We want an unarmed flying-wing camera aircraft in the catalogue. The buyers are survey offices, forestry services and rescue teams who need live video over a few square kilometres and have no runway, just a field and an estate car. Plan on 120 a year. It should fly for three hours at about 70 km/h in dry weather, stand a 4 g pull-up and stay under control in a 33 m/s dive. Keep the span under 4 m and the mass under 20 kg ready to fly. Taken apart, no piece may be longer than 1.5 m, and the wings have to go on without tools.

It has to work with kit we already sell. Our catapult pushes with two short 10 mm cross bars, 300 mm apart, with 640 N on each. Power comes from two of our packs in series, 43.2 V and 35 Ah, and the draw may not pass 2 kW. Each pack is 120 x 174 x 66 mm and weighs 3.1 kg. The camera is our 29 x 29 x 51 mm block, about 0.1 kg. It must point anywhere from the horizon to straight down, all the way round, and swing at 100 degrees a second. At the end of a flight the aircraft comes down in a rough field with no more than 10 g on the camera, and flies again the same day.

Aim for a build cost under 15,000 euro without the ground station. We are a light-fabrication shop: nobody here laminates cloth, and 120 a year won't pay for steel moulds.

**Design reasoning**

Places are x from the centreline, y aft of the nose face and z above the thrust line, in mm.

## What three hours and a catapult ask for

I budget 17 kg. The pieces add up to an estimated 18 kg before leads, adhesive and paint, so I work the loads at 18 kg, or 177 N.

- **Cruise:** at a lift-to-drag ratio of 15, 177 / 15 x 20 m/s / 0.6 = 390 W. The packs hold 43.2 x 35 = 1,510 Wh, and three hours take 1,180 Wh for the propeller. Camera, computer, radios and autopilot add 80 Wh; climb, turret and servos must fit into the other 250.
- **Span:** 3.6 m with 1.35 m² of wing. With 3 m and the same area, induced drag rises to (3.6/3)² = 1.44 times.
- **Launch:** 2 x 640 N / 177 N = 7.2 g.
- **Pull-up:** 4 g.

## Coming down without a runway

| Choice | Alternative | Why it loses |
|---|---|---|
| Parachute, landing on the back on an airbag | Belly landing | The camera ball hangs 54 below the belly |
| | Parachute, right way up | The fins reach 292 below the thrust line, 233 below the belly; a bag must be deeper than that before its stroke begins |
| Propeller in the nose | Propeller at the tail | 0.5 kg moved 0.87 m shifts the balance 24 mm aft, over half the planned margin of about 40 mm, and the blades would stand in the parachute's way |
| Foam sandwich shell | Plain polycarbonate sheet | Equal bending stiffness needs 3.4 mm: 4.1 kg/m² against 1.5 |
| | Solid foam wing | No bays for radio, servo and leads |
| Separate wing tips | Wing and tip in one | 1.8 m from joiner end to fin tip, over the 1.5 m limit |

The parachute's opening shock is 2 kN, about 11 g, and this sizes the structure. Each body rib carries a 3 mm 7075 lug with two stainless bollards, one ahead of the balance point and one behind it. At 1,000 N a lug, each bollard takes 500 N once the aircraft hangs; while the cords pull aft, the front one may take it all, which is to be worked out. The aircraft hangs belly up, with turret and fins clear of the ground. At 5 m/s and 200 mm of stroke the bag gives 5² / (2 x 0.2) = 62 m/s², or 7.4 g with its own weight. That is the mean; the peak at the camera, behind its rubber mounts, must be calculated and drop-tested.

## Wings that slide on

A carbon tube of 25 x 2 takes the bending at each wing joint, and an 8 mm pin behind it takes the torsion. A wing and tip of about 2.35 kg at 11 g give 254 N at about 0.6 m, or 150 N m. The tube's section modulus is 770 mm³, so it sees 195 MPa. In the 4 g pull-up, 62% of a side's 354 N of lift acts outside the joint, at about 0.57 m; that is 125 N m, before the wing's own weight relieves it.

In the wing, a 6 mm plywood web stands between two carbon caps of 12 x 2, about 42 apart. 150 N m / (42 mm x 24 mm²) is 150 MPa. A sprung bolt with 14 mm of travel locks each wing, and a finger draws it back. Its spring gives about 3 to 8 N. A hand knob locks each tip.

## Skins without lay-up

The shell has a 0.5 mm polycarbonate face outside, 4 mm of rigid foam and 0.25 mm of polycarbonate inside. Tips, elevons and the wings' tails are solid foam between skins. I estimate buckling at 10 MPa, against 2 MPa at 4 g and 4 MPa more on a skin 30 K warmer than at bonding. This is to be tested.

| Pieces | Material | Process | What it asks of the shape |
|---|---|---|---|
| 14 outer and 6 inner skins | Polycarbonate | Formed, routed | Open shells, rounded inside corners |
| 12 cores | Rigid foam | Moulded | No undercuts, blunt rear edges |
| Ribs, keels, spar webs | Plywood | Laser | Flat, joined by tabs |
| Covers, their frames, trays behind the skin, fins | PA12 | Nylon powder printing | Thin walls, brass inserts, ways out for powder |
| Lugs, launch hooks, sleeve ribs | 7075-T6 | Laser, anodised | Flat plates |
| Firewall, spinner, turret's bearing parts | 6061-T6 | Turned, drilled; firewall also notched on the mill | Mostly round |
| Propeller yoke | 6061-T6 | Milled | Reached from three sides |
| Bollards, rear pins | Stainless 303 | Turned | Smooth barrel for the cord |

The cost aim decides for printing. There are 59 different printed pieces; a mould for each, at an assumed 5,000 euro, would add about 2,500 euro to each of the first year's aircraft, a sixth of the 15,000. Printing needs none, and one print can hold a curved face, bosses and posts.

## Turning the propeller, the elevons and the camera

**Propeller.** The 220 KV outrunner gives 0.043 N m/A, so its rated 1.8 N m takes 42 A. 2 kW is 46 A, and the controller is rated 80 A. The two blades fold back by 75 degrees, so they give way on landing. Air enters by four 13 mm holes in the firewall and leaves by an opening of 58 x 22 under a hood.

**Elevons.** At 33 m/s the dynamic pressure is 667 Pa. On 0.053 m² at a mean chord of 0.074 m, with a hinge coefficient of 0.23, that is 0.6 N m. The linkage gears down by about 1.5, so the servo needs 0.4 N m. It is rated 0.7 and peaks at 2. A third servo of the same type holds the parachute's lid.

**Camera.** Both turret axes are driven directly, so there is no backlash. About 0.4 kg at 25 mm radius, brought to 120 degrees a second in 0.1 s, needs 0.005 N m. The pan motor is rated 0.1 N m and the tilt motor 0.06, which leaves the rest for wind and friction. Two 6803 bearings carry the pan shaft and one supports the ball opposite the tilt motor. A slip ring lets the pan turn without end. Tilt runs 10 degrees past the horizon and past straight down, to make up for the aircraft's own pitch and bank. Lugs in grooves stop it just beyond, which protects the camera's lead.

## Leads and cords

The packs lie beside the turret, near the balance point. Motor leads are 6 mm². One plug on the back arms the motor and a second feeds everything else, so the aircraft can be checked with the motor dead. After a landing on the back the arming plug lies underneath, close behind a propeller that could still start, so it must move to the belly behind the packs, where a hand comes to it from the trailing edge; its leads and its reach on the catapult have to be worked out. Until then the need to disarm the motor safely after a landing is missed. The model below has neither the moved plug nor the canopy's slider; this plug and the canopy hold up its release. Sixteen-way plugs mate as the wings slide home. Two hoses join the pitot tube to its sensor. The parachute's 3 mm cords run across the back and along the wing joints' seams, under tear-off tape.

## Building and servicing

1. Bond frames and trays into the skins, then cores and inner skins.
2. Bond the nose into the lower shell, with firewall and motor in it, then the spars, keels and ribs, which are tabbed together on the bench.
3. Lay the looms and close the body and wings.
4. Paint, then fit turret and covers.
5. Pack parachute and airbag, slide the wings on, strap in the packs, and fit the propeller.

The turret comes out on its cover with four M6 screws. Pack hatches have four M3 screws each, so a pack change needs a hex key.

## Check against the brief

| Target | Verdict |
|---|---|
| 120 a year | Not shown; the processes need no steel moulds or lay-up, but the hours are still to be added up |
| Three hours at 70 km/h | To be tested; 390 W is an estimate |
| Live video over a few square kilometres | Not shown; the radios' range is to be worked out and flown |
| Dry weather | Met; hatches have no seals, so rain is excluded |
| 4 g pull-up | Spar caps and joiner met: at 11 g, which governs, 150 and 195 MPa against some 500 for lengthwise carbon, which the tube's order must call for; skins to be tested |
| Control at 33 m/s | Servo torque met; flutter to be calculated and tested |
| Span under 4 m | Met, 3.6 m |
| Under 20 kg | To be weighed; estimate 18 kg without leads, adhesive and paint |
| No piece over 1.5 m | Met; the wing with its joiner is 1.32 m corner to corner |
| Wings on without tools | Met; sprung bolts and hand knobs |
| Catapult bars | Fit met; 10.5 mm mouths, 299 apart; the keels' hold at 640 N a hook has yet to be worked out |
| Two packs, 43.2 V | Met; 2 x 21.6 V, with 176 mm between the stops for 174 |
| 2 kW at most | Open; the motor's peak of 2.8 N m would take 65 A, or 2.8 kW. The autopilot must cut the throttle before the measured draw passes 1.87 kW, as the other loads may take 3 A, or 0.13 kW; this limit isn't in the model yet |
| Camera block, pointing range | Met in travel, 10 degrees past both ends; the view is open, see below |
| 100 degrees a second | Motors chosen for 120; to be tested |
| 10 g on the camera, flies again that day | Missed as the parachute opens, at about 11 g; touchdown, 7.4 g on average at 5 m/s, and the second flight to be tested; a slider on the canopy's lines must hold the opening below 10 x 177 = 1,770 N, at some cost in height |
| 15,000 euro | Not costed, which must be done before release; formed skins, laser-cut frames and tool-free prints serve it |

Trade-offs I accept, and points still open:

- 5 m/s on a 9 m² canopy needs a drag coefficient of about 1.3. A poorer canopy lands harder. A plain round one, at about 0.8, would come down at 6.4 m/s and over 11 g, so I buy the canopy only on a proven 5 m/s at the weighed mass. Whether it packs into the bay with its slider is still to be checked.
- Looking ahead, the camera sees through the propeller disc down to 13 degrees below the horizon, and from about 4 degrees above it the nose blocks the view. The fins hide a narrow strip on each side. Will the buyer accept that, if a change of heading by about 20 degrees uncovers it? Until the answer is in, this need isn't met.
- Polycarbonate faces are softer in torsion than laid-up cloth.
- The nose is open to the other bays round the sides of the bulkhead.
- The tape over the cords is renewed at each rigging.

design.py (build123d, millimetres) builds the pieces and their assembly, and ends with product, the parts list, where each made piece names the folder of its shop programs. Its other words: bodies: what moves as one, the first standing still; joins: how the copies of a body hold; joints: a tree, each at 0 in the pose drawn; stops: copies that meet at the end of a range; loops: pins that close a linkage; springs: their two ends; cables: drawn only; order: each copy with the way it comes from, and how far; show: about six seconds of the product at work; stands: false if it is held, hung or bolted down; yearly: how many are made in a year; spec: the ratings, loads, sizes and flows of such a product; drives: what moves each axis; tools: tool points with their payload; balances: it walks, flies, swims or balances. Part 1 of 5:

FILE: design.py
"""Unarmed flying-wing camera aircraft: nose propeller, belly turret, two elevons, downward tip fins; it lands on its back, by parachute and airbag.

The airframe's pieces are drawn about the aircraft's datum: x along the span (right is +x), y aft from the nose face, z up from the thrust line.
"""

import math
from bisect import bisect
from collections import defaultdict, namedtuple
from functools import cache

from build123d import *


# ---------------------------------------------------------------- Mould line
UPPER, LOWER, RIGHT, LEFT = 1, -1, 1, -1
DEPTH_AT = (0.06, 0.25, 0.55, 0.85)  # shares of the chord at which a row gives its depths
ROWS = [  # inside of the skins: x; y and z of the leading and trailing edge; four depths below the chord; four heights above it
    (0, -32, 843, 0, -20, 36, 48, 47, 24, 39, 78, 92, 37),
    (30, -1, 840, 0, -20, 35, 47, 46, 24, 41, 77, 91, 37),
    (70, 42, 828, 1, -21, 31, 45, 42, 22, 40, 72, 88, 35),
    (130, 97, 801, 4, -21, 25, 38, 36, 19, 35, 65, 80, 31),
    (210, 150, 757, 7, -20, 19, 28, 28, 14, 29, 55, 66, 23),
    (300, 201, 736, 7, -18, 16, 21, 24, 10, 24, 45, 49, 14),
    (400, 256, 738, 6, -17, 14, 21, 22, 9, 21, 37, 33, 9),
    (500, 311, 749, 5, -16, 13, 21, 20, 9, 19, 33, 27, 7),
    (620, 376, 779, 4, -16, 12, 20, 19, 9, 17, 30, 24, 6),
    (1800, 1048, 1193, 4, 0, 3, 5, 4, 2, 5, 9, 7, 2),
]
SKIN, CORE, INNER_SKIN = 0.5, 4, 0.25
LAND = 0.7  # height of the routed edge at the nose of each skin
BOND = 0.1  # bond line
LINING = CORE + INNER_SKIN + 2 * BOND  # from the mould line to the inside of the sandwich
NOSE_LAND, TAIL_LAND, CORE_SHORT = 18, (40, 64), 16  # upper and lower core meet so far from the leading edge, and from the trailing edge in the middle and at the wing joint; they end so far ahead of it
CORE_PLAY, CORE_SLOT = 0.3, 8  # round what is let into the sandwich; width of the slot for a rib; both are filled with adhesive
PRINT_PLAY = 0.4  # on the diameter of a printed seat
SEAM = 0.4  # gap between panels
ROOT_X, TIP_X, FIN_X = 400, 1380, 1773  # where the panels part
FIN_BEND, FIN_DEPTH, FIN_TOE = 18, 292, 7  # radius of the corner, tip below the thrust line, lean inward
FIN_LEAD, FIN_CHORD = 1220, 100  # at its lower end
FIN_WALL, FIN_SPIGOT, FIN_ROOT = 1.2, 28, 14  # the first degrees of the corner are solid
LIFT = FIN_DEPTH  # thrust line above the floor

# ---------------------------------------------------------------- Covers and hatches
Hatch = namedtuple("Hatch", "side corners between margin thread frame_t", defaults=(8, 3, 2.7))  # corner screws, further screws on each side, edge distance, thread, thickness of its frame
STOUT_FRAME_T, DEEP_FRAME_T = 3.2, 4
CONTROLLER_TRAY = Hatch(LOWER, ((-66, 91), (66, 91), (88, 112), (88, 176), (-88, 176), (-88, 112)), (0, 0, 0, 1, 0, 0))
TURRET_COVER = Hatch(LOWER, ((-81, 400), (81, 400), (81, 549), (-81, 549)), (0, 0, 0, 0), 11, 6)
FRONT_COVER = Hatch(LOWER, ((137, 221), (231, 221), (231, 333), (137, 333)), (0, 0, 0, 0))
LOCK_COVER = Hatch(LOWER, ((283, 396), (366, 396), (366, 529), (283, 529)), (0, 0, 0, 0))
RADIO_COVER = Hatch(LOWER, ((436, 406), (662, 523), (662, 552), (436, 552)), (1, 0, 1, 0), frame_t=DEEP_FRAME_T)
COMPASS_TRAY = Hatch(LOWER, ((612, 587), (707, 592), (722, 672), (612, 632)), (0, 0, 0, 0))
LONG_COVER = Hatch(LOWER, ((682, 453), (912, 583), (912, 617), (682, 494)), (2, 0, 2, 0), frame_t=STOUT_FRAME_T)
SERVO_COVER = Hatch(LOWER, ((806, 599), (860, 627), (911, 654), (911, 741), (863, 724), (833, 712)), (1, 0, 0, 0, 0, 0), frame_t=STOUT_FRAME_T)
AERIAL_TRAY = Hatch(LOWER, ((1465, 914), (1538, 953), (1538, 1025), (1465, 996)), (0, 1, 0, 1))
BATTERY_HATCH = Hatch(UPPER, ((117, 365), (245, 365), (245, 553), (117, 553)), (0, 0, 0, 0))
NOSE_HATCH = Hatch(UPPER, ((-62, 112), (62, 112), (62, 172), (-62, 172)), (0, 0, 0, 0))
AVIONICS_HATCH = Hatch(UPPER, ((-78, 212), (78, 212), (78, 326), (-78, 326)), (1, 0, 1, 0))
CHUTE_LID = Hatch(UPPER, ((-128, 590), (128, 590), (128, 754), (-128, 754)), (0, 0, 0, 0), 8, 0, STOUT_FRAME_T)
AIRBAG_LID = Hatch(UPPER, ((-72, 388), (72, 388), (72, 540), (-72, 540)), (0, 0, 0, 0), 8, 0)
COVER_T, COVER_GAP, TRAY_T = 1.2, 0.2, 1.4  # covers lie flush, with a hairline round them; trays lie behind the unbroken skin, and only their screws show
LEDGE, LAP, TRAY_BOSS = 9, 4.5, 7.5  # a frame under its cover and under the skin; depth of a tray's bosses
MID_COVER = SKIN - COVER_T / 2
Seat = namedtuple("Seat", "head clear pad pad_d boss_d boss_end")
SEATS = {3: Seat(6.72, 3.4, 2.8, 7, 11, 8), 6: Seat(13.44, 6.6, 5, 11, 20, 14)}  # ISO 10642 heads, and brass inserts of d + 1
POST_D, POST_HOLE, COVER_RIB = 9, 6, (3, 4)  # posts that carry units; width and depth of a cover's rib

# ---------------------------------------------------------------- Frame
WEB, HEAVY_WEB, LAMINATE = 3, 6, 2
SPAR_CAP_W, SPAR_CAP_T, SPAR_PLATE_L, TIP_SPAR_Z = 12, 2, 150, (1, 11)  # pultruded carbon; the plate at a wing spar's root; lower and upper edge of the tip's strip
TAB, RIB_TAB, LOW_TAB, TAB_PLAY = 16, 10, 6, 0.2  # heights: in the body, in the wing's spar, in its rear spar
BULKHEAD_Y, SPAR_Y, REAR_SPAR_Y = 192, 349, 569
KEEL_X, MID_KEEL_X, REAR_KEEL_X, BAY_RIB_X, KEEL_END = 102.5, 101, 145, 261, 746
NOSE_KEEL_X, NOSE_KEEL_Y, NOSE_KEEL_FOOT = 36, 52, 18
WING_SPAR = ((ROOT_X + SEAM + HEAVY_WEB + 3, 371), (TIP_X - HEAVY_WEB - 3, 875.8))
TIP_SPAR = ((TIP_X + SEAM + HEAVY_WEB + 1, 850), (FIN_X - 4, 1055))
INNER_RIB_X, MID_RIB_X, OUTER_RIB_X = 760, 940, 1160
NOSE_RIB_XS = (640, 955, 1175)
SLEEVE_RIB_X, SLEEVE_RIB_NOSE, SLEEVE_RIB_NECK, SLEEVE_RIB_END, SLEEVE_RIB_T = 532, 346, 396, 560, 4  # x at the sleeve; y at its nose, behind its eye and at the root rib
SLEEVE_RIB_BAND, SLEEVE_RIB_TOE, SLEEVE_RIB_BUSH_Y = (-10, 19), 14, 513  # z of its tail; height at its end
ROOT_BLOCK = (36, 32, 37)  # along the sleeve, behind its axis, height
JOINER_Y, JOINER_Z, JOINER_D, JOINER_WALL, SLEEVE_D, SLEEVE_PLAY = 372, 6, 25, 2, 28, 0.1
SLEEVE_L, JOINER_L, SADDLE_H = 146, 286, 22
BUSH_D, BUSH_BORE = 18, 15  # where cables pass the aluminium rib; the spars have plain holes of that bore
SPAR_WAYS = {"signals": (74, 0), "power": (139, 50), "wing": (299, 27)}
WING_SPAR_WAY = (358, 4)
PIN_Y, PIN_Z, PIN_D, PIN_COLLAR = 606, -9, 8, 20
PLUG_Y, PLUG_Z, PLUG_SIZE = 517, 7, (30, 14)
TIP_JOINER_Y, TIP_JOINER_Z, TIP_JOINER_D, TIP_GRIP = 898, 3, 12, 54
TIP_PIN_Y, TIP_PIN_Z, TIP_PIN_D, TIP_PLUG_Y, TIP_PLUG_Z, TIP_PLUG_D = 958, -1, 5, 928, 2, 8
TIP_PIN_L = 24
KNOB_X, KNOB_Z, KNOB_D, KNOB_H, KNOB_BOSS = 1352, -14, 22, 14, 11

# ---------------------------------------------------------------- Elevons
HINGE_SHARE, BEVEL_SHARE = 0.77, 0.027  # of the chord: hinge line, and the gap on top
ELEVON_X, ELEVON_END_GAP, HINGE_GAP, HINGE_ROOM = (640, 1370), 2.5, 0.75, 3.5  # from the hinge line to the skins, and to the cores
HINGE_RISE, HINGE_XS, SPAR_SETBACK = 1.5, (670, 875, 965, 1130, 1335), 20
HINGE_W, HINGE_REACH, HINGE_R, HINGE_T = 16, 19, 1.4, 0.8  # each leaf is shut in between skin and core
LINK_X, HORN_Y, HORN_Z, HORN_EYE, HORN_ROOT = 899, 805, -41, 9, (802, 820)
SERVO_Y, SERVO_Z, SERVO_SWING = 681, 0.5, 31  # middle of the case
SERVO_L, SERVO_W, SERVO_EARS, SERVO_HOLES, SERVO_AXIS = 40.4, 20, 54.5, (49.5, 10), 10.1  # standard servo case
SERVO_UP, SERVO_DOWN, SERVO_EAR_T, ARM_Z, ARM_T, ARM_R = 10, 26.7, 2.5, 13, 4, 14
SERVO_BASE, SERVO_BASE_HOLES = 8, (46, (-17, 7))
BALL_LINK_D, BALL_LINK_W, BALL_LINK_L, BALL_LINK_THREAD = 7, 6, 22, 10
ROD_L, ROD_SLOT, ROD_BRIDGE = 90, (701, 755, 7), (739, 746)

# ---------------------------------------------------------------- Wing locks
LOCK_X, LOCK_FLOOR, LOCK_TRAVEL = 366, -17, 14
LOCK_TAB, LOCK_TAB_Z = (437, 449), -35
BOLT_T, BOLT_H, BOLT_END = 4, 8, 478
LOCK_BOX, LOCK_W, LOCK_SPRING_Y, TONGUE_Y, TONGUE_T = (403, 465), 13, 406, 468.5, 4
LOCK_SPRING_D, LOCK_SPRING_WIRE, LOCK_SPRING_FREE = 6, 0.6, 40

# ---------------------------------------------------------------- Propeller
NOSE_D, NOSE_T, NOSE_RECESS = 64, 5, (56, 2)
NOSE_CONE, NOSE_NOTCH, NOSE_PIN = (59.2, 67.6, 10), 24, (3, 6, 6.5)  # the firewall's spigot; its two notches; its cross pins: diameter, length, y
LINER_END, LINER_T, MOTOR_GAP = 70, 3, 2  # the nose's liner; round the motor's can
PHASE_D, PHASE_X, PHASE_DUCT = 5.5, 36, (12, 18, 64)  # the motor's leads; their duct: width, height, end
HOOD_W, HOOD_WALL, HOOD_ROOF = 64, 1.5, ((113, 48), (130, 74), (168, 83))  # the cooling air's outlet on the nose hatch: y and z of its roof
AIR_OUTLET, AIR_SILL = (128, 150), 3  # y of the opening under the roof, and the sill behind it
MOTOR_D, MOTOR_L, MOTOR_BASE, MOTOR_PCD, SHAFT_D, SHAFT_FLAT = 50, 60, 10, 30, 8, 3.5
VENT_D, VENT_R, SHAFT_HOLE = 13, 19.5, 14
YOKE_AHEAD, YOKE_T, YOKE_HUB, YOKE_W, YOKE_REACH, YOKE_WEB = 26, 17, 30, 15, 31, 2
PIVOT_R, PIVOT_Z, PIVOT_D, BLADE_BORE, BLADE_ROOT, FORK_W, FORK_FROM, FORK_R = 24, 9.5, 3.2, 3.05, 8, 8.2, 16, 3.5
SPINNER_L, PROP_ANGLE, BLADE_FOLD = 21, 6, 75  # a folded blade lies on the nose; if the hub stops level, it lies on the leading edge instead
BLADE_OFFSET = 5.2  # beyond its root a blade stands so far ahead of its pivot, so that it folds past the nose
BLADE = [(10, 10, 7.4, 40), (32, 20, 5.5, 35), (54, 28, 4.4, 30), (76, 30, 3.6, 25), (98, 28, 3, 21), (120, 24, 2.4, 18), (142, 17, 1.7, 16), (164, 5, 0.9, 14)]  # from the pivot, chord, thickness, angle

# ---------------------------------------------------------------- Turret; heights from the ball's centre
TURRET_Y, TURRET_Z, BALL_R, BALL_HALF, CHEEK_X, TILT_DOWN = 472, -73, 40, 26, 27, 50
TILT_SPARE = 10  # beyond the horizon and beyond straight down, for the aircraft's pitch and bank
TILT_MIDDLE, TILT_OVERRUN = 45, 3  # the middle of the range, below the horizon; the stops stand so far beyond its ends
STOP_R, STOP_W, STOP_H, STOP_SWEEP, STOP_PLAY = 22, 4, 3, 20, 0.5  # a curved lug on each flat of the ball runs in a groove of the cheek
RIM_D, RIM_BORE, RIM_Z = 100, 85, (12.5, 26)
WINDOW_D, WINDOW_T, WINDOW_SEAT, LENS_D, GASKET_T = 32, 2, 33, 26, 0.5
CAMERA_W, CAMERA_ENDS, LENS_L, CAP_Z, CAP_SCREW = 29, (-20, 31), 19, -23, (20.5, 14)
CAMERA_PLUG, CAP_POCKET, CAMERA_LEAD_X, GYRO = (12, 8, 10), (38, 12, 8), -17, (10, 10, 3)
TILT_MOTOR_D, TILT_MOTOR_X, TILT_BASE_R, TILT_BELL_R = 35, (18, 32), 12.5, 7
BEARING_BORE, BEARING_D, BEARING_W, BEARING_LAND, BEARING_CLEAR = 17, 26, 5, 19.5, 23  # 6803
CUP_D, CUP_L = 30, 6.5  # holds the tilt bearing in the printed ball
BEARING_SEAT, LINER_WALL, PAN_LEAD_D = BEARING_D + 0.02, 0.4, 4  # for retaining compound; sleeves that keep leads off the metal
YOKE_TOP, FLANGE_Z, FLANGE_D, FLANGE_R, SHAFT_BORE = 47.5, (46, 49), 62, 26, 8
PAN_BASE_Z, PAN_D, PAN_SCREW_R, PAN_FLANGE_T, PAN_TOP, PAN_BODY_D = (52, 58.5), 60, 26, 3, 82, 44
STATOR_D, STATOR_Z, STATOR_BORE, WINDING, ROTOR_Z = 40, (63, 71), 25.5, 3.6, (61, 73)  # frameless motor 40 x 8
PAN_NUT_D, PAN_NUT_T, PAN_THREAD, PAN_LEAD_R = 24, 5, 16, 16.5
PLATE_W, PLATE_T, DAMPER_AT, DAMPER_D, DAMPER_H = 108, 3, 45, 15, 15
TURRET_BOARD_W, STANDOFF_AT, STANDOFF_H, BOARD_T, BOARD_R = 80, 35, 30, 1.6, 3
SLIP_RING_D, SLIP_RING_SCREW_R, READER_R = 12.5, 10.5, 17
PLATE_Z = PAN_BASE_Z[1] + PAN_FLANGE_T
BOARD_Z = PLATE_Z + PLATE_T + STANDOFF_H

# ---------------------------------------------------------------- Equipment
PACK, PACK_AT, PACK_TILT, STRAP_YS, STRAP_W = (120, 174, 66), (181, 457, -20.9), 4, (-50, 50), 20
PACK_PLAY, PACK_PLUG, PACK_PLUG_AT, PACK_PINS = 1, (11, 22, 16), (42, -22), (4.5, 11)  # inboard of and behind the pack's middle; XT90 contacts and their pitch
PACK_HANDLE, PACK_HANDLE_Y = (80, 20, 6), 12
TRAY_L, AVIONICS_Z, AVIONICS_Y = 200, 24, (196, 342)
TRAY_TAB, TRAY_RELIEF, TRAY_TAB_YS, TRAY_TAPER = 16, 5, (-84, -28, 26), (44, 40)  # its rear corners are cut back, across and along, to clear the belly
POWER_BOARD, POWER_BOARD_AT, POWER_HOLES = (72, 88), (184, 277, -9), (62, 78)
POWER_PLUGS = {"battery": (-29, -26), "autopilot": (-29, -6), "computer": (-29, 13), "turret": (-29, 27)}
TURRET_PLUGS = {"supply": (31, -18), "computer": (-31, -15), "pan motor": (0, 31), "encoder": (0, -31), "slip ring": (-31, 12), "gyro": (-17, -31)}
Unit = namedtuple("Unit", "size at turn")  # length, width and height of its case; middle of its underside; angle about z
CONTROLLER = Unit((84, 36, 20), (0, 143, -25), 0)
CURRENT_SENSOR = Unit((40, 18, 14), (0, BULKHEAD_Y - WEB / 2, 6), 0)  # on the bulkhead's face
BLOWER = Unit((44, 40, 26), (0, 402, 48), 0)  # hangs under the airbag
COMPUTER = Unit((70, 62, 22), (-184, 277, -9), 90)
RADIO = Unit((70, 46, 15), (505, 505, -15), 0)
COMPASS = Unit((26, 22, 8), (664, 618, -16), 0)
AIR_SENSOR = Unit((24, 16, 9), (797, 537, -7), 29)
EAR, EAR_T = 5, 2  # from a unit's case to its screws; thickness of its base
AUTOPILOT, AUTOPILOT_Y, PAD_T = (84, 44, 22), 300, 4
GNSS, GNSS_AT, RECEIVER, RECEIVER_AT, RESERVE, RESERVE_AT = (50, 50, 16), (-42, 240), (36, 24, 10), (8, 240), (32, 60, 18), (48, 236)
PITOT_X, PITOT_Y, PITOT_Z, PITOT_D = 723, (389, 466), 4, 6
ARMING_AT, POWER_KEY_AT, KEY_Z, ARMING_D, POWER_KEY_D = (-170, 280), (170, 280), 30, 22, 18  # the motor's plug, and the one for everything else
WELL_WALL = 6
LID_HINGE_Y, LID_HINGE_W, LID_LEAF, LID_SWING, LID_T, LID_RIB = 767, 44, 20, 184, 2, 6
LATCH_Z, LATCH_SWING, LATCH_PLAY = 26, 80, 0.5
BIN_Y, BIN_TOP, BIN_WALL, CHUTE = 678, 30, 1.2, (250, 144)
AIRBAG_FLOOR, BLOWER_SPOUT, MAGNET_D, MAGNET_T = 55.2, 16, 6, 3
AERIAL_AT, AERIAL = (1501, 972, -5), (42, 50, 1.6)
LUG_X, LUG_Y, LUG_ENDS = ROOT_X - HEAVY_WEB - WEB / 2, PLUG_Y, (442, 600)  # inside each body rib; between its bollards, at the balance point; y of its ends
LUG_HOLES = [(455, 6), (LUG_Y - 8, -14), (LUG_Y + 8, -14), (590, -17)]  # y and z of its bolts: one at each end, two between the bollards
LUG_GAP, LUG_CLEAR, LUG_CORNER = 0.5, 2, 3  # to the inner skins; round the socket, the lock's tongue and the pin's bush; radius in those openings
BOLLARD_PITCH, BOLLARD_Z = 50, -15.5
BOLLARD_D, BOLLARD_FLANGE, BOLLARD_LIP, BOLLARD_BORE, BOLLARD_SINK = 9, 15, 1.4, 4.2, 8.96  # countersunk for ISO 10642 M4
CORD_D, CORD_SLIT, CORD_START, CORD_RISE = 3, 4.5, 482, 704  # braided UHMWPE that breaks at 9 kN; the wing joint's seam is so much wider for it, from this y; y behind which it comes up
RISER_Y, RISER_NOTCH = 680, (6, 10)  # where each riser enters the bay; width and depth in the lid's edge
HOOK_X, HOOK_Y, HOOK_Z, HOOK_BAR = REAR_KEEL_X + (HEAVY_WEB + WEB) / 2, 735, 10, 10  # the catapult's two bars push here, near the height of the balance point
HOOK_PLATE, HOOK_HORN, HOOK_BOLTS = (630, -23, 0), (700, 7, 22), ((640, -12), (668, -12), (696, -12))  # front, lower and upper edge; start of the ramp, jaws, top
SKIN_SLOT = 9  # round a hook, filled with sealant

UP = (Align.CENTER, Align.CENTER, Align.MIN)
DOWN = (Align.CENTER, Align.CENTER, Align.MAX)


# ================================================================ The mould line
@cache
def row_slopes():
    """Slopes of a fair curve through the rows: level on the centre line, straight from the last row but one."""
    steps = [b[0] - a[0] for a, b in zip(ROWS, ROWS[1:])]
    rates = [[(v - u) / h for u, v in zip(a, b)] for a, b, h in zip(ROWS, ROWS[1:], steps)]
    slopes = [[1] + [0] * 12, *rates[1:], rates[-1]]
    for _ in range(30):
        for k in range(1, len(ROWS) - 2):
            a, b = steps[k - 1], steps[k]
            slopes[k] = [(3 * (b * p + a * q) - b * s - a * t) / (2 * (a + b)) for p, q, s, t in zip(rates[k - 1], rates[k], slopes[k - 1], slopes[k + 1])]
    return slopes


@cache
def row(x):
    """The row at any x, without its x."""
    k = min(bisect([r[0] for r in ROWS], abs(x)), len(ROWS) - 1)
    h = ROWS[k][0] - ROWS[k - 1][0]
    t = (abs(x) - ROWS[k - 1][0]) / h
    ends = zip(ROWS[k - 1], ROWS[k], row_slopes()[k - 1], row_slopes()[k])
    return [(1 + 2 * t) * (1 - t) ** 2 * a + t * (1 - t) ** 2 * h * p + t * t * (3 - 2 * t) * b + t * t * (t - 1) * h * q for a, b, p, q in ends][1:]


def chord_y(x, share):
    lead, trail = row(x)[:2]
    return lead + (trail - lead) * share


def profile(x, s, side):
    """y and z on the section at x; s is the root of the share of the chord."""
    lead, trail, z0, z1, *depths = row(x)
    u = s * s
    depth = sum(d * s * (1 - u) / (math.sqrt(a) * (1 - a)) * math.prod((u - b) / (a - b) for b in DEPTH_AT if b != a) for a, d in zip(DEPTH_AT, depths[4:] if side == UPPER else depths[:4]))
    return lead + (trail - lead) * u, z0 + (z1 - z0) * u + side * depth


def normal(x, s, side):
    (ya, za), (yb, zb), (yc, zc), (yd, zd) = profile(x - 0.05, s, side), profile(x + 0.05, s, side), profile(x, s - 1e-4, side), profile(x, s + 1e-4, side)
    n = ((yb - ya) * (zd - zc) - (zb - za) * (yd - yc), -0.1 * (zd - zc), 0.1 * (yd - yc))
    return [side * v / math.hypot(*n) for v in n]


def point(x, s, side, out=0.0):
    """A point of the section, that far outside the mould line."""
    (y, z), (nx, ny, nz) = profile(x, s, side), normal(x, s, side)
    return (x, y, z + out / nz) if s == 1 else (x, y + out * ny / (1 - nx * nx), z + out * nz / (1 - nx * nx))


def s_at(x, y):
    lead, trail = row(x)[:2]
    return math.sqrt(min(max((y - lead) / (trail - lead), 1e-6), 1))


def height(x, y, side, out=0.0):
    s = s_at(x, y)
    return profile(x, s, side)[1] + (out / normal(x, s, side)[2] if out else 0)


def middle(x, y):
    return (height(x, y, UPPER) + height(x, y, LOWER)) / 2


def land(x, side):
    """s at which the outside of a skin meets its routed leading edge."""
    a, b = 0.0, 0.2
    for _ in range(24):
        a, b = ((a + b) / 2, b) if side * (point(x, (a + b) / 2, side, SKIN)[2] - row(x)[2]) < LAND else (a, (a + b) / 2)
    return a


def spaced(a, b, count):
    return [a + (b - a) * k / count for k in range(count + 1)]


def fair(points):
    return Edge.make_spline([Vector(p) for p in points], parameters=spaced(0, 1, len(points) - 1))


def closed(*parts):
    """A wire through curves and corner points, joined by straight lines."""
    ends = [(p @ 0, p @ 1) if isinstance(p, Edge) else (Vector(p), Vector(p)) for p in parts]
    lines = [Edge.make_line(a[1], b[0]) for a, b in zip(ends, ends[1:] + ends[:1])]
    return Wire([edge for p, line in zip(parts, lines) for edge in ((p, line) if isinstance(p, Edge) else (line,))])


def place(origin, z_dir=(0, 0, 1), x_dir=None, hand=RIGHT):
    """A place on the right side, or its twin on the left."""
    origin, z_dir = (Vector(hand * v.X, v.Y, v.Z) for v in (Vector(origin), Vector(z_dir).normalized()))
    x_dir = Vector(x_dir or ((1, 0, 0) if abs(z_dir.X) < 0.9 else (0, 1, 0)))
    x_dir = Vector(hand * x_dir.X, x_dir.Y, x_dir.Z)
    return Plane(origin, x_dir - z_dir * x_dir.dot(z_dir), z_dir).location


def on_skin(x, y, side, out=SKIN, hand=RIGHT):
    """A place on a skin, with z pointing out."""
    return place((x, y, height(x, y, side, out)), normal(x, s_at(x, y), side), hand=hand)


@cache
def skin_loft(x0, x1, side, step):
    """One skin from leading to trailing edge."""
    sections = []
    for x in spaced(x0, x1, round((x1 - x0) / step)):
        inner = [point(x, s, side) for s in spaced(0, 1, 20)]
        outer = [point(x, s, side, SKIN) for s in [*spaced(land(x, side), 1, 20)[:-1], 1]]
        sections.append(closed(fair(inner), fair(outer[::-1]), (x, outer[0][1], inner[0][2])))
    return Solid.make_loft(sections)


def chordwise(x, y0, y1, side, out, count=10):
    return [(x, y, height(x, y, side, out)) for y in (chord_y(x, s * s) for s in spaced(s_at(x, y0), s_at(x, y1), count))]


def layer(box, side, out0, out1=None):
    """Over the box (x0, x1, y0, y1): what lies between two distances from the mould line, or all that lies inside the first."""
    x0, x1, y0, y1 = box
    sections = []
    for x in spaced(x0, x1, max(round((x1 - x0) / (8 if x0 < 100 else 20)), 4)):
        lead = chord_y(x, 0) + 6
        face = chordwise(x, (y0 + lead + math.hypot(y0 - lead, 8)) / 2, y1, side, out0)
        back = [fair(chordwise(x, face[0][1], y1, side, out1)[::-1])] if out1 is not None else [(x, y1, -120 * side), (x, face[0][1], -120 * side)]
        sections.append(closed(fair(face), *back))
    return Solid.make_loft(sections)


def filler(x0, x1, front, rear, depth=BOND, count=1):
    """A block that is bonded to both skins, between two edges y(x)."""
    return Solid.make_loft([closed(fair(chordwise(x, front(x), rear(x), UPPER, -depth)), fair(chordwise(x, front(x), rear(x), LOWER, -depth)[::-1])) for x in spaced(x0, x1, count)], ruled=count == 1)


def twin(part):
    """The left-hand piece of a right-hand one."""
    with BuildPart() as left:
        add(part.mirror(Plane.YZ))
    return left.part


def turned(outline):
    """A round piece from its half section, as (diameter, z) corners."""
    with BuildPart() as part:
        with BuildSketch(Plane.XZ):
            Polygon(*[(d / 2, z) for d, z in outline], align=None)
        revolve(axis=Axis.Z)
    return part.part


def circle_points(radius, count, start=0):
    return [(radius * math.cos(math.radians(start + 360 * k / count)), radius * math.sin(math.radians(start + 360 * k / count))) for k in range(count)]


def corners(a, b):
    return [(-a / 2, -b / 2), (a / 2, -b / 2), (a / 2, b / 2), (-a / 2, b / 2)]


# ================================================================ Covers, hatches and their frames
def hatch_outline(hatch, grow=0.0, hand=RIGHT):
    """A cover seen from above: its corner screws with their margin all round."""
    with BuildSketch() as outline:
        Polygon(*[(hand * x, y) for x, y in hatch.corners][::hand], align=None)
        offset(amount=hatch.margin + grow, kind=Kind.ARC if hatch.margin + grow > 0 else Kind.INTERSECTION)
    return outline.sketch


def hatch_box(hatch):
    xs, ys = zip(*hatch.corners)
    reach = hatch.margin + LAP + 4
    return min(xs) - reach, max(xs) + reach, min(ys) - reach - 4, max(ys) + reach + (LID_LEAF + 6 if hatch is CHUTE_LID else 0)


def hatch_screws(hatch, hand=RIGHT):
    sides = zip(hatch.corners, hatch.corners[1:] + hatch.corners[:1], hatch.between)
    return [on_skin(x, y, hatch.side, hand=hand) for a, b, n in sides for x, y in zip(spaced(a[0], b[0], n + 1)[:-1], spaced(a[1], b[1], n + 1))] if hatch.thread else []


def hatch_inserts(hatch, hand=RIGHT):
    return [spot * Pos(0, 0, -SEATS[hatch.thread].pad) for spot in hatch_screws(hatch, hand)]


def countersink(thread, length):
    seat = SEATS[thread]
    return turned([(0, 1), (seat.head + 2, 1), (seat.clear, (seat.clear - seat.head) / 2), (seat.clear, -length), (0, -length)])


def through(sketch):
    """A sketch seen from above, as a body that reaches through the whole aircraft."""
    return Compound([Solid.extrude(face.moved(Pos(0, 0, -130)), (0, 0, 260)) for face in sketch.faces()])


def inside(hatch):
    """All that lies inward of the middle of a cover's wall; it trims what stands on the cover."""
    return layer(hatch_box(hatch), hatch.side, MID_COVER)


def cover_rib(hatch):
    """A rib that runs round just inside the frame's ledge and its bosses."""
    def within(more):
        with BuildSketch() as area:
            add(hatch_outline(hatch, -LEDGE - 1 - more))
            with Locations(*[(spot.position.X, spot.position.Y) for spot in hatch_screws(hatch)]):
                Circle(SEATS[hatch.thread].boss_d / 2 + 3 + more, mode=Mode.SUBTRACT)
        return area.sketch

    with BuildPart() as rib_:
        add(layer(hatch_box(hatch), hatch.side, MID_COVER, -COVER_RIB[1]))
        add(through(within(0) - within(COVER_RIB[0])), mode=Mode.INTERSECT)
    return rib_.part


def cover_plate(hatch, posts=(), ribbed=False, thick=COVER_T):
    """A flush cover with a pad under each countersink, and posts (x, y, top) with holes for inserts."""
    seat = SEATS.get(hatch.thread)
    with BuildPart() as cover:
        add(layer(hatch_box(hatch), hatch.side, SKIN, SKIN - thick))
        add(through(hatch_outline(hatch)), mode=Mode.INTERSECT)
        if seat:
            with Locations(*hatch_inserts(hatch)):
                Cone(seat.pad_d / 2, seat.pad_d / 2 + seat.pad - COVER_T / 2, seat.pad - COVER_T / 2, align=UP)
            with Locations(*hatch_screws(hatch)):
                add(countersink(hatch.thread, seat.pad + 1), mode=Mode.SUBTRACT)
        if ribbed:
            add(cover_rib(hatch))
        if posts:
            with BuildPart() as stand:
                with Locations(*posts):
                    Cylinder(POST_D / 2, 60, align=DOWN)
                    Hole(2, POST_HOLE)
                add(inside(hatch), mode=Mode.INTERSECT)
    return cover.part


def frame_ring(hatch, cover_t=COVER_T):
    """The edging that is bonded into the sandwich round an opening, with a rebate for the cover and a boss for each insert."""
    seat = SEATS.get(hatch.thread)
    with BuildPart() as frame:
        add(layer(hatch_box(hatch), hatch.side, -BOND, -BOND - hatch.frame_t))
        with BuildSketch() as ring:
            add(hatch_outline(hatch, LAP))
            if hatch is CHUTE_LID:
                add(hinge_bay(LAP))
            add(hatch_outline(hatch, -LEDGE), mode=Mode.SUBTRACT)
        extrude(amount=130, both=True, mode=Mode.INTERSECT)
        with BuildPart(mode=Mode.SUBTRACT):
            add(layer(hatch_box(hatch), hatch.side, SKIN + 1, SKIN - cover_t - BOND))
            add(through(hatch_outline(hatch, COVER_GAP + PRINT_PLAY)), mode=Mode.INTERSECT)
        if seat:
            with Locations(*[spot * Pos(0, 0, -seat.boss_end) for spot in hatch_screws(hatch)]):
                Cylinder(seat.boss_d / 2, seat.boss_end - SKIN - hatch.frame_t + 1, align=UP)
            with Locations(*hatch_inserts(hatch)):
                add(turned([(0, seat.pad), (seat.pad_d + 0.4 + 2 * seat.pad, seat.pad), (seat.pad_d + 0.4, 0), (hatch.thread + 1, 0), (hatch.thread + 1, -seat.boss_end), (0, -seat.boss_end)]), mode=Mode.SUBTRACT)
    return frame.part


def tray_plate(hatch, posts=()):
    """A tray that is let into the core and bedded on the skin, whose screws draw it tight; posts (x, y, top) with holes for inserts."""
    seat = SEATS[hatch.thread]
    with BuildPart() as tray:
        add(layer(hatch_box(hatch), hatch.side, -BOND, -BOND - TRAY_T))
        add(through(hatch_outline(hatch)), mode=Mode.INTERSECT)
        with Locations(*tray_inserts(hatch)):
            Cylinder(POST_D / 2, TRAY_BOSS - SKIN - TRAY_T + 0.3, align=DOWN)
            Cylinder((hatch.thread + 1) / 2, TRAY_BOSS - seat.pad, align=DOWN, mode=Mode.SUBTRACT)
        with Locations(*hatch_screws(hatch)):
            add(countersink(hatch.thread, seat.pad + 1), mode=Mode.SUBTRACT)
        if posts:
            with BuildPart():
                with Locations(*posts):
                    Cylinder(POST_D / 2, 60, align=DOWN)
                    Hole(2, POST_HOLE)
                add(layer(hatch_box(hatch), hatch.side, -TRAY_T / 2), mode=Mode.INTERSECT)
    return tray.part


def tray_inserts(hatch, hand=RIGHT):
    return [spot * Pos(0, 0, -TRAY_BOSS) * Rot(180, 0, 0) for spot in hatch_screws(hatch, hand)]


def unit_place(unit, hand=RIGHT):
    return place(unit.at, x_dir=(math.cos(math.radians(unit.turn)), math.sin(math.radians(unit.turn)), 0), hand=hand)


def unit_posts(unit, hand=RIGHT):
    return [(unit_place(unit, hand) * Pos(way * (unit.size[0] / 2 + EAR), 0)).position for way in (-1, 1)]


POWER_POSTS = [Vector(POWER_BOARD_AT) + Vector(p) for p in corners(*POWER_HOLES)]
TURRET = Pos(0, TURRET_Y, TURRET_Z)
DAMPERS = [TURRET * Pos(x, y, PLATE_Z - DAMPER_H) for x, y in corners(2 * DAMPER_AT, 2 * DAMPER_AT)]
SERVO_EAR_X = LINK_X - BALL_LINK_W / 2 - ARM_T - ARM_Z
SERVO_FLOOR = SERVO_Z - SERVO_W / 2 - SERVO_BASE
SERVO_FEET = [(SERVO_EAR_X + dx, SERVO_Y + way * SERVO_BASE_HOLES[0] / 2) for dx in SERVO_BASE_HOLES[1] for way in (-1, 1)]
LID_PAD = on_skin(0, LID_HINGE_Y, UPPER, SKIN + 1)
LATCH_Y = REAR_SPAR_Y + HEAVY_WEB / 2 + SERVO_BASE + SERVO_W / 2
LID_EDGE = CHUTE_LID.corners[1][0] + CHUTE_LID.margin
MAGNETS = [on_skin(x, y, UPPER, SKIN - COVER_T - MAGNET_T) for x, y in AIRBAG_LID.corners]  # the face at which each pair meets


def servo_foot_screws(hand=RIGHT):
    return [place((x, y, height(x, y, LOWER, SKIN) + 0.1), (0, 0, -1), hand=hand) for x, y in SERVO_FEET]


def hinge_bay(grow):
    """The notch behind the parachute lid in which its hinge is seated."""
    with BuildSketch() as bay:
        with Locations((0, LID_HINGE_Y)):
            RectangleRounded(LID_HINGE_W + 8 + 2 * grow, 2 * LID_LEAF + 4 + 2 * grow, 4 + grow)
    return bay.sketch


def slot(x, y0, y1, width):
    with BuildSketch() as opening:
        with Locations((x, (y0 + y1) / 2)):
            SlotOverall(y1 - y0, width, rotation=90)
    return opening.sketch


def rod_slot(grow=0):
    """The pushrod's way out of the wing."""
    return slot(LINK_X, ROD_SLOT[0], ROD_SLOT[1] - 6 * grow, ROD_SLOT[2] + grow)


def make_controller_tray():
    return tray_plate(CONTROLLER_TRAY, unit_posts(CONTROLLER))


def hood_body(wall):
    (y0, z0), (y1, z1), (y2, z2) = HOOD_ROOF
    with BuildPart() as hood:
        with BuildSketch(Plane.YZ) as outline:
            Polygon((y0 + wall, z0 - wall), (y2 + wall, z0 - wall), (y2 + wall, z2 - wall), (y1 + wall / 2, z1 - wall), align=None)
            fillet(outline.vertices().sort_by(Axis.X)[1], 16 - wall)
        extrude(amount=HOOD_W / 2 - wall, both=True)
    return hood.part


def make_nose_hatch():
    """Cooling air comes in through the firewall, passes motor and controller, and leaves aft under a hood; roof and sill keep the rain out."""
    y0, y1 = AIR_OUTLET
    with BuildPart() as hatch:
        add(cover_plate(NOSE_HATCH))
        with BuildPart():
            add(hood_body(0))
            add(hood_body(HOOD_WALL), mode=Mode.SUBTRACT)
            with Locations((0, y1 + HOOD_WALL, height(0, y1, UPPER, SKIN + AIR_SILL))):
                Box(HOOD_W - HOOD_WALL, HOOD_WALL, 15, align=DOWN)
            add(inside(NOSE_HATCH), mode=Mode.SUBTRACT)
        with BuildPart(mode=Mode.SUBTRACT):
            with BuildSketch():
                with Locations((0, (y0 + y1) / 2)):
                    RectangleRounded(HOOD_W - 4 * HOOD_WALL, y1 - y0, 4)
            extrude(amount=130)
            add(layer(hatch_box(NOSE_HATCH), UPPER, SKIN + 1), mode=Mode.INTERSECT)
    return hatch.part


def make_nose_frame():
    return frame_ring(NOSE_HATCH)


def make_turret_cover():
    with BuildPart() as cover:
        add(cover_plate(TURRET_COVER))
        with BuildPart():  # a rib from the collar through each post to its screw
            add(layer(hatch_box(TURRET_COVER), LOWER, MID_COVER, -6))
            with BuildSketch():
                for post, screw in zip(DAMPERS, TURRET_COVER.corners):
                    foot = Vector(post.position.X, post.position.Y)
                    way = (Vector(screw) - foot).normalized()
                    with Locations(Pos(screw) * Rot(0, 0, math.degrees(math.atan2(way.Y, way.X))) * Pos(-13, 0)):
                        Rectangle((Vector(screw) - foot).length + 4, 10, align=(Align.MAX, Align.CENTER))
            extrude(amount=-130, mode=Mode.INTERSECT)
        with BuildPart():  # collar for the rim, and a post for each rubber mount
            with Locations((0, TURRET_Y, TURRET_Z + RIM_Z[1])):
                Cylinder(RIM_D / 2 + 2, 30, align=DOWN)
            with Locations(*DAMPERS):
                Cylinder(DAMPER_D / 2, 50, align=DOWN)
                Hole(2.5, 12)
            add(inside(TURRET_COVER), mode=Mode.INTERSECT)
        with Locations(TURRET):
            Cylinder((RIM_D + PRINT_PLAY) / 2, 2 * RIM_Z[1] + 2, mode=Mode.SUBTRACT)
    return cover.part


def make_turret_frame():
    return frame_ring(TURRET_COVER)


def make_right_front_cover():
    return cover_plate(FRONT_COVER, POWER_POSTS, ribbed=True)


def make_left_front_cover():
    return twin(cover_plate(FRONT_COVER, unit_posts(COMPUTER, LEFT), ribbed=True))


@cache
def make_right_front_frame():
    return frame_ring(FRONT_COVER)


@cache
def make_right_lock_cover():
    with BuildPart() as cover:
        add(cover_plate(LOCK_COVER))
        with BuildPart():  # level floor for the bolt
            with Locations((LOCK_X, sum(LOCK_BOX) / 2, LOCK_FLOOR)):
                Box(LOCK_W, LOCK_BOX[1] - LOCK_BOX[0], 20, align=DOWN)
            add(inside(LOCK_COVER), mode=Mode.INTERSECT)
        with Locations((LOCK_X, (sum(LOCK_TAB) - LOCK_TRAVEL) / 2, LOCK_FLOOR)):  # its ends stop the bolt's tab
            Box(BOLT_T + 0.5, LOCK_TAB[1] - LOCK_TAB[0] + LOCK_TRAVEL, 30, mode=Mode.SUBTRACT)
    return cover.part


@cache
def make_right_lock_frame():
    with BuildPart() as frame:
        add(frame_ring(LOCK_COVER))
        with Locations((LOCK_X, (LOCK_BOX[0] + BOLT_END + 3) / 2, LOCK_FLOOR)):  # room for the lock
            Box(LOCK_W + 1, BOLT_END + 4 - LOCK_BOX[0], 30, mode=Mode.SUBTRACT)
    return frame.part


@cache
def make_right_radio_cover():
    return cover_plate(RADIO_COVER, unit_posts(RADIO))


@cache
def make_right_radio_frame():
    return frame_ring(RADIO_COVER)


@cache
def make_right_compass_tray():
    return tray_plate(COMPASS_TRAY, unit_posts(COMPASS))


def make_right_long_cover():
    return cover_plate(LONG_COVER, unit_posts(AIR_SENSOR))


def make_left_long_cover():
    return twin(cover_plate(LONG_COVER))


@cache
def make_right_long_frame():
    return frame_ring(LONG_COVER)


@cache
def make_right_servo_cover():
    with BuildPart() as cover:
        add(cover_plate(SERVO_COVER))
        with BuildPart():  # level feet for the servo's frame
            with Locations(*[(x, y, SERVO_FLOOR) for x, y in SERVO_FEET]):
                Cylinder(POST_D / 2, 15, align=DOWN)
            add(inside(SERVO_COVER), mode=Mode.INTERSECT)
        with Locations(*servo_foot_screws()):
            add(countersink(3, 12), mode=Mode.SUBTRACT)
        add(through(rod_slot()), mode=Mode.SUBTRACT)
    return cover.part


@cache
def make_right_servo_frame():
    with BuildPart() as frame:
        add(frame_ring(SERVO_COVER))
        add(through(rod_slot(-1)), mode=Mode.SUBTRACT)
        add(layer((LINK_X - 8, LINK_X + 6, *ROD_BRIDGE), LOWER, -2.4, -6))  # closes the ring over the pushrod
    return frame.part


@cache
def make_right_aerial_tray():
    with BuildPart() as tray:
        add(tray_plate(AERIAL_TRAY))
        with BuildPart():  # level bed for the aerial
            with Locations(AERIAL_AT):
                Box(12, AERIAL[1] - 10, 10, align=DOWN)
            add(layer(hatch_box(AERIAL_TRAY), LOWER, -TRAY_T / 2), mode=Mode.INTERSECT)
    return tray.part


@cache
def make_right_battery_hatch():
    return cover_plate(BATTERY_HATCH)


@cache
def make_right_battery_frame():
    return frame_ring(BATTERY_HATCH)


def make_avionics_hatch():
    return cover_plate(AVIONICS_HATCH)


def make_avionics_frame():
    return frame_ring(AVIONICS_HATCH)


def make_parachute_lid():
    foot, toe, back = LATCH_Z + ARM_Z - LATCH_PLAY, LATCH_Y + ARM_R - 1, LID_HINGE_Y - LID_LEAF
    with BuildPart() as lid:
        add(cover_plate(CHUTE_LID, thick=LID_T))
        with BuildPart():  # flat pad for the hinge
            with Locations(LID_PAD * Pos(0, -LID_LEAF / 2 - 2.7)):
                Box(LID_HINGE_W, LID_LEAF - 5.4, 8, align=DOWN)
            add(inside(CHUTE_LID), mode=Mode.SUBTRACT)
        with BuildPart():  # a rib across the hook, one across the hinge, and two between them
            add(layer(hatch_box(CHUTE_LID), UPPER, MID_COVER, -LID_RIB))
            with BuildSketch():
                with Locations((0, toe + 14), (0, back - 2)):
                    Rectangle(CHUTE[0] - 18, 8)
                with Locations((0, (toe + 12 + back) / 2)):
                    with GridLocations(LID_HINGE_W - 6, 0, 2, 1):
                        Rectangle(6, back - toe - 16)
            extrude(amount=130, both=True, mode=Mode.INTERSECT)
        with BuildPart():  # hook under the latch's arm, which rides onto it over a lead-in
            with BuildSketch(Plane.YZ):
                Polygon((toe + 7, foot - 5), (toe + 13, foot - 5), (toe + 26, foot + 20), (toe + 7, foot + 20), align=None)
            extrude(amount=6, both=True)
            with BuildSketch(Plane.XZ.offset(-toe)):
                Polygon((-6, foot - 5), (6, foot - 5), (6, foot - 1.2), (3.5, foot), (-3.5, foot), (-6, foot - 1.2), align=None)
            extrude(amount=-7)
            add(inside(CHUTE_LID), mode=Mode.INTERSECT)
        with Locations(*pairs((LID_EDGE, RISER_Y))):  # the risers' way into the bay
            Box(2 * RISER_NOTCH[1], RISER_NOTCH[0], 130, mode=Mode.SUBTRACT)
    return lid.part


def make_parachute_frame():
    with BuildPart() as frame:
        add(frame_ring(CHUTE_LID, LID_T))
        with BuildPart():  # the hinge's seat, which fills the notch in the skin
            with Locations(LID_PAD * Pos(0, LID_LEAF / 2 + 1)):
                Box(LID_HINGE_W + 6, LID_LEAF + 1, 10, align=DOWN)
            add(through(hinge_bay(-COVER_GAP)), mode=Mode.INTERSECT)
            add(layer(hatch_box(CHUTE_LID), UPPER, 1 - CHUTE_LID.frame_t), mode=Mode.SUBTRACT)
        with Locations(*pairs((LID_EDGE - LEDGE, RISER_Y))):  # the risers' way past the ledge
            Box(2 * LEDGE + COVER_GAP, RISER_NOTCH[0], 130, mode=Mode.SUBTRACT)
    return frame.part


def make_airbag_lid():  # magnets hold it until the bag pushes it off; it stays on the bag's crown
    with BuildPart() as lid:
        add(cover_plate(AIRBAG_LID))
        with Locations(*MAGNETS):
            Cylinder(MAGNET_D / 2 + 1.5, MAGNET_T + COVER_T / 2, align=UP)
            Cylinder((MAGNET_D + PRINT_PLAY) / 2, MAGNET_T, align=UP, mode=Mode.SUBTRACT)
    return lid.part


def airbag_bay(grow, floor, under):
    """The airbag's room, from a level floor to that far under the back."""
    with BuildPart() as bay:
        with BuildSketch(Plane.XY.offset(floor)):
            add(hatch_outline(AIRBAG_LID, grow - LEDGE))
        extrude(amount=50)
        add(layer(hatch_box(AIRBAG_LID), UPPER, -under), mode=Mode.INTERSECT)
    return bay.part


def make_airbag_tray():
    with BuildPart() as tray:
        add(airbag_bay(2 * BIN_WALL, AIRBAG_FLOOR - BIN_WALL, AIRBAG_LID.frame_t - 1))
        add(airbag_bay(0.5, AIRBAG_FLOOR, -1), mode=Mode.SUBTRACT)
        add(frame_ring(AIRBAG_LID))
        with Locations(*MAGNETS):
            with Locations((0, 0, -MAGNET_T - 1.5)):
                Cylinder(MAGNET_D / 2 + 3.5, 2 * MAGNET_T + 0.5, align=UP)
            Cylinder(MAGNET_D / 2 + 2, 10, align=UP, mode=Mode.SUBTRACT)
            Cylinder((MAGNET_D + PRINT_PLAY) / 2, MAGNET_T, align=DOWN, mode=Mode.SUBTRACT)
        with Locations(*unit_posts(BLOWER)):
            Cylinder(POST_D / 2, AIRBAG_FLOOR - BLOWER.at[2], align=UP)
            Cylinder(2, POST_HOLE, align=UP, mode=Mode.SUBTRACT)
        with Locations(BLOWER.at):
            Cylinder((BLOWER_SPOUT + PRINT_PLAY) / 2, 10, align=UP, mode=Mode.SUBTRACT)
    return tray.part


def make_left_front_frame():
    return twin(make_right_front_frame())


def make_left_lock_cover():
    return twin(make_right_lock_cover())


def make_left_lock_frame():
    return twin(make_right_lock_frame())


def make_left_radio_cover():
    return twin(make_right_radio_cover())


def make_left_radio_frame():
    return twin(make_right_radio_frame())


def make_left_compass_tray():
    return twin(make_right_compass_tray())


def make_left_long_frame():
    return twin(make_right_long_frame())


def make_left_servo_cover():
    return twin(make_right_servo_cover())


def make_left_servo_frame():
    return twin(make_right_servo_frame())


def make_left_aerial_tray():
    return twin(make_right_aerial_tray())


def make_left_battery_hatch():
    return twin(make_right_battery_hatch())


def make_left_battery_frame():
    return twin(make_right_battery_frame())


# ================================================================ Skins
CENTRE_SPAN, WING_SPAN, TIP_SPAN = (-ROOT_X, ROOT_X), (ROOT_X + SEAM, TIP_X), (TIP_X + SEAM, FIN_X)
CENTRE_BLANK = (-ROOT_X - 100, ROOT_X + 100)
ELEVON_SPAN = (ELEVON_X[0] + ELEVON_END_GAP, ELEVON_X[1] - ELEVON_END_GAP)
HORN_X = LINK_X + BALL_LINK_W / 2 + WEB / 2
ROUTER_R = 3.5  # inside corners of routed edges
WING_COVERS = (RADIO_COVER, LONG_COVER, SERVO_COVER)
CENTRE_BAY, WING_BAY = ((x0 + HEAVY_WEB + BOND, x1 - HEAVY_WEB - BOND) for x0, x1 in (CENTRE_SPAN, WING_SPAN))  # between the end ribs


def hinge_y(x):
    """The elevon's hinge line seen from above; it runs on straight to the wing's root."""
    a, b = (chord_y(end, HINGE_SHARE) for end in ELEVON_X)
    return a + (b - a) * (x - ELEVON_X[0]) / (ELEVON_X[1] - ELEVON_X[0])


def elevon_front(x, side):
    return hinge_y(x) + HINGE_GAP if side == LOWER else chord_y(x, HINGE_SHARE + BEVEL_SHARE)


def openings(hatches, hands=(RIGHT,), grow=COVER_GAP):
    return [hatch_outline(hatch, grow, hand) for hatch in hatches for hand in hands]

def round_opening(x, y, d):
    with BuildSketch() as opening:
        with Locations((x, y)):
            Circle(d / 2)
    return opening.sketch


def notch(x0, x1, y0, y1, hand=RIGHT):
    with BuildSketch() as opening:
        with Locations((hand * (x0 + x1) / 2, (y0 + y1) / 2)):
            RectangleRounded(x1 - x0, y1 - y0, ROUTER_R)
    return opening.sketch


def centre_hatches(side, grow):
    if side == LOWER:
        return openings([TURRET_COVER], grow=grow) + openings([FRONT_COVER, LOCK_COVER], (RIGHT, LEFT), grow)
    with BuildSketch() as lid:
        add(hatch_outline(CHUTE_LID, grow))
        add(hinge_bay(grow - COVER_GAP))
    return [lid.sketch] + openings([NOSE_HATCH, AVIONICS_HATCH, AIRBAG_LID], grow=grow) + openings([BATTERY_HATCH], (RIGHT, LEFT), grow)


def centre_openings(side):
    slits = [notch(ROOT_X - CORD_SLIT, ROOT_X + 10, CORD_RISE if side == UPPER else CORD_START, ROWS[0][2], hand) for hand in (RIGHT, LEFT)]
    hooks = [slot(hand * HOOK_X, HOOK_HORN[0] - 2, HOOK_Y + HOOK_HORN[1] + 2, SKIN_SLOT) for hand in (RIGHT, LEFT)]
    keys = [round_opening(*ARMING_AT, ARMING_D + 2), round_opening(*POWER_KEY_AT, POWER_KEY_D + 2)]
    return slits + centre_hatches(side, COVER_GAP) + (hooks + keys if side == UPPER else [])


def wing_openings(side, hand):
    pitot = [slot(PITOT_X, chord_y(PITOT_X, 0) - 12, chord_y(PITOT_X, 0) + 6, PITOT_D + 1)] if hand == RIGHT else []
    return pitot + (openings(WING_COVERS) + [rod_slot(), round_opening(KNOB_X, TIP_JOINER_Y, KNOB_BOSS + 1)] if side == LOWER else [])


def elevon_bay(gap=HINGE_GAP, span=ELEVON_X):
    with BuildSketch() as bay:
        Polygon(*[(x, hinge_y(x) - gap) for x in span], *[(x, chord_y(x, 1) + 20) for x in span[::-1]], align=None)
        fillet(bay.vertices(), ROUTER_R)
    return bay.sketch


def horn_slot():
    return slot(HORN_X, HORN_ROOT[0] - 10, HORN_ROOT[1] + 1.7, WEB + 0.4)


def skin_countersink():
    """For an ISO 10642 M3 head, which is deeper than the skin is thick."""
    with BuildPart() as cone:
        for z in (-1, 0, 1):
            with BuildSketch(Plane.XY.offset(z)):
                Circle(SEATS[3].head / 2 + z)
        loft()
    return cone.part


def routed(blank, cuts, screws=()):
    with BuildPart() as skin:
        add(blank)
        if cuts:
            add([solid for cut in cuts for solid in through(cut).solids()], mode=Mode.SUBTRACT)
        if screws:
            with Locations(*screws):
                add(skin_countersink(), mode=Mode.SUBTRACT)
    return skin.part


def centre_skin(side):
    with BuildPart() as skin:
        add(routed(skin_loft(*CENTRE_BLANK, side, 10), centre_openings(side), hatch_screws(CONTROLLER_TRAY) if side == LOWER else ()))
        Box(2 * ROOT_X, 3 * ROOT_X, ROOT_X, align=(Align.CENTER, Align.MIN, Align.CENTER), mode=Mode.INTERSECT)  # the nose face and the wing joints
    return skin.part


def wing_skin(side, hand):
    return routed(skin_loft(*WING_SPAN, side, 28), [elevon_bay(), *wing_openings(side, hand)], hatch_screws(COMPASS_TRAY) if side == LOWER else ())


def elevon_loft(side):
    sections = [[chordwise(x, elevon_front(x, side), chord_y(x, 1), side, out) for out in (0, SKIN)] for x in ELEVON_SPAN]
    return Solid.make_loft([closed(fair(inner), fair(outer[::-1])) for inner, outer in sections], ruled=True)


def make_centre_upper_skin():
    return centre_skin(UPPER)


def make_centre_lower_skin():
    return centre_skin(LOWER)


def make_right_wing_upper_skin():
    return wing_skin(UPPER, RIGHT)


def make_right_wing_lower_skin():
    return wing_skin(LOWER, RIGHT)


def make_left_wing_upper_skin():
    return twin(wing_skin(UPPER, LEFT))


def make_left_wing_lower_skin():
    return twin(wing_skin(LOWER, LEFT))


@cache
def make_right_tip_upper_skin():
    return routed(skin_loft(*TIP_SPAN, UPPER, 50), [])


@cache
def make_right_tip_lower_skin():
    return routed(skin_loft(*TIP_SPAN, LOWER, 50), [], hatch_screws(AERIAL_TRAY))


@cache
def make_right_elevon_upper_skin():
    return routed(elevon_loft(UPPER), [])


@cache
def make_right_elevon_lower_skin():
    return routed(elevon_loft(LOWER), [horn_slot()])


def fin_section(origin, turn, lead, chord, inner):
    """The tip's section, turned down by that angle and set to that chord; inner: the room within the fin's wall."""
    y0, y1, z0 = row(FIN_X)[:3]
    shrink = chord / (y1 - y0)
    ends, outs = ((0.2, 0.88), SKIN - FIN_WALL / shrink) if inner else ((0, 1), SKIN)
    sides = [[point(FIN_X, s, side, outs) for s in [*spaced(*ends, 16)[:-1], ends[1]]] for side in (UPPER, LOWER)]
    sides[1][0] = sides[1][0] if inner else sides[0][0]
    sin, cos = math.sin(math.radians(turn)), math.cos(math.radians(turn))
    top, bottom = ([(origin[0] + (z - z0) * shrink * sin, lead + (y - y0) * shrink, origin[1] + (z - z0) * shrink * cos) for _, y, z in side] for side in sides)
    return closed(fair(top), fair(bottom[::-1])) if inner else closed(fair(top[::-1] + bottom[1:]))


def fin_body(inner):
    lead, trail, z = row(FIN_X)[:3]
    bend = [fin_section((FIN_X + FIN_BEND * math.sin(math.radians(a)), z - FIN_BEND * (1 - math.cos(math.radians(a)))), a, lead + a / 6, trail - lead - a / 45, inner) for a in spaced(FIN_ROOT if inner else 0, 90, 6)]
    end = FIN_DEPTH - (14 if inner else 10)
    run = (end + z - FIN_BEND) / (FIN_DEPTH + z - FIN_BEND)
    foot = fin_section((FIN_X + FIN_BEND - FIN_TOE * run, -end), 90, lead + 15 + (FIN_LEAD - lead - 15) * run, trail - lead - 2 + (FIN_CHORD - trail + lead + 2) * run, inner)
    lofts = [Solid.make_loft(bend), Solid.make_loft([bend[-1], foot], ruled=True)]
    if not inner:  # the bevelled end
        lofts.append(Solid.make_loft([foot, fin_section((FIN_X + FIN_BEND - FIN_TOE, -FIN_DEPTH), 90, FIN_LEAD + 18, FIN_CHORD - 18, False)], ruled=True))
    return lofts


@cache
def make_right_fin():
    with BuildPart() as fin:
        add(fin_body(False))
        add(fin_body(True), mode=Mode.SUBTRACT)
        add(filler(FIN_X - FIN_SPIGOT, FIN_X, lambda x: chord_y(x, 0.02), lambda x: chord_y(x, 0.92)))  # spigot, bonded between the tip's skins
        with Locations(place((*TIP_SPAR[1], 0), Vector(TIP_SPAR[0]) - Vector(TIP_SPAR[1]), (0, 0, 1)) * Pos(0, 0, -1)):  # slot for the tip's spar
            Box(50, WEB + PRINT_PLAY, 2 * FIN_SPIGOT, align=UP, mode=Mode.SUBTRACT)
        with Locations(*[place((FIN_X, chord_y(FIN_X, u), middle(FIN_X, chord_y(FIN_X, u))), (-1, -0.45, 0)) * Pos(0, 0, -8) for u in (0.28, 0.44)]):
            Cylinder(3.5, 2 * FIN_SPIGOT, align=UP, mode=Mode.SUBTRACT)  # ways out for the powder
    return fin.part


def make_left_tip_upper_skin():
    return twin(make_right_tip_upper_skin())


def make_left_tip_lower_skin():
    return twin(make_right_tip_lower_skin())


def make_left_elevon_upper_skin():
    return twin(make_right_elevon_upper_skin())


def make_left_elevon_lower_skin():
    return twin(make_right_elevon_lower_skin())


def make_left_fin():
    return twin(make_right_fin())


# ================================================================ Spars and ribs: flat, along x, with y up
FULL, LINED, CAPPED = ((depth, depth) for depth in (BOND, LINING + BOND, LINING + SPAR_CAP_T + 2 * BOND))  # bonded to the outer skins, to the inner skins, or to caps on these
Web = namedtuple("Web", "start end thick depths wide", defaults=(LINED, 0))  # depths: of its lower and upper edge under the mould line; wide: its caps


def rib(x, y0, y1, thick=WEB, depths=LINED):
    """Fore and aft; y0 of None starts it in the leading edge."""
    return Web((x, chord_y(x + thick / 2, 0) + (1.5 if depths == FULL else NOSE_LAND + 2) if y0 is None else y0), (x, y1), thick, depths)


def on_line(line, x):
    (x0, y0), (x1, y1) = line[:2]
    return y0 + (y1 - y0) * (x - x0) / (x1 - x0)


def web_origin(web):
    """A rib's own x is the aircraft's y, and a cross spar's is the aircraft's x; a swept spar's counts from its root."""
    way = (Vector(web.end) - Vector(web.start)).normalized()
    return (Vector(web.start[0], 0) if way.X == 0 else Vector(0, web.start[1]) if way.Y == 0 else Vector(web.start)), way


def web_place(web, hand=RIGHT):
    origin, way = (Vector(hand * v.X, v.Y) for v in web_origin(web))
    return Plane(origin, way, way.cross(Vector(0, 0, 1))).location * Pos(0, 0, -web.thick / 2)


def web_ends(web):
    origin, way = web_origin(web)
    return [(Vector(p) - origin).dot(way) for p in web[:2]]


def web_edge(web, u, side):
    """The height of a web's edge, which clears the skin on both of its faces."""
    origin, way = web_origin(web)
    faces = [origin + way * u + Vector(-way.Y, way.X) * (k * max(web.thick, web.wide) / 2) for k in (-1, 1)]
    return side * min(side * height(p.X, p.Y, side, -web.depths[side == UPPER]) for p in faces)
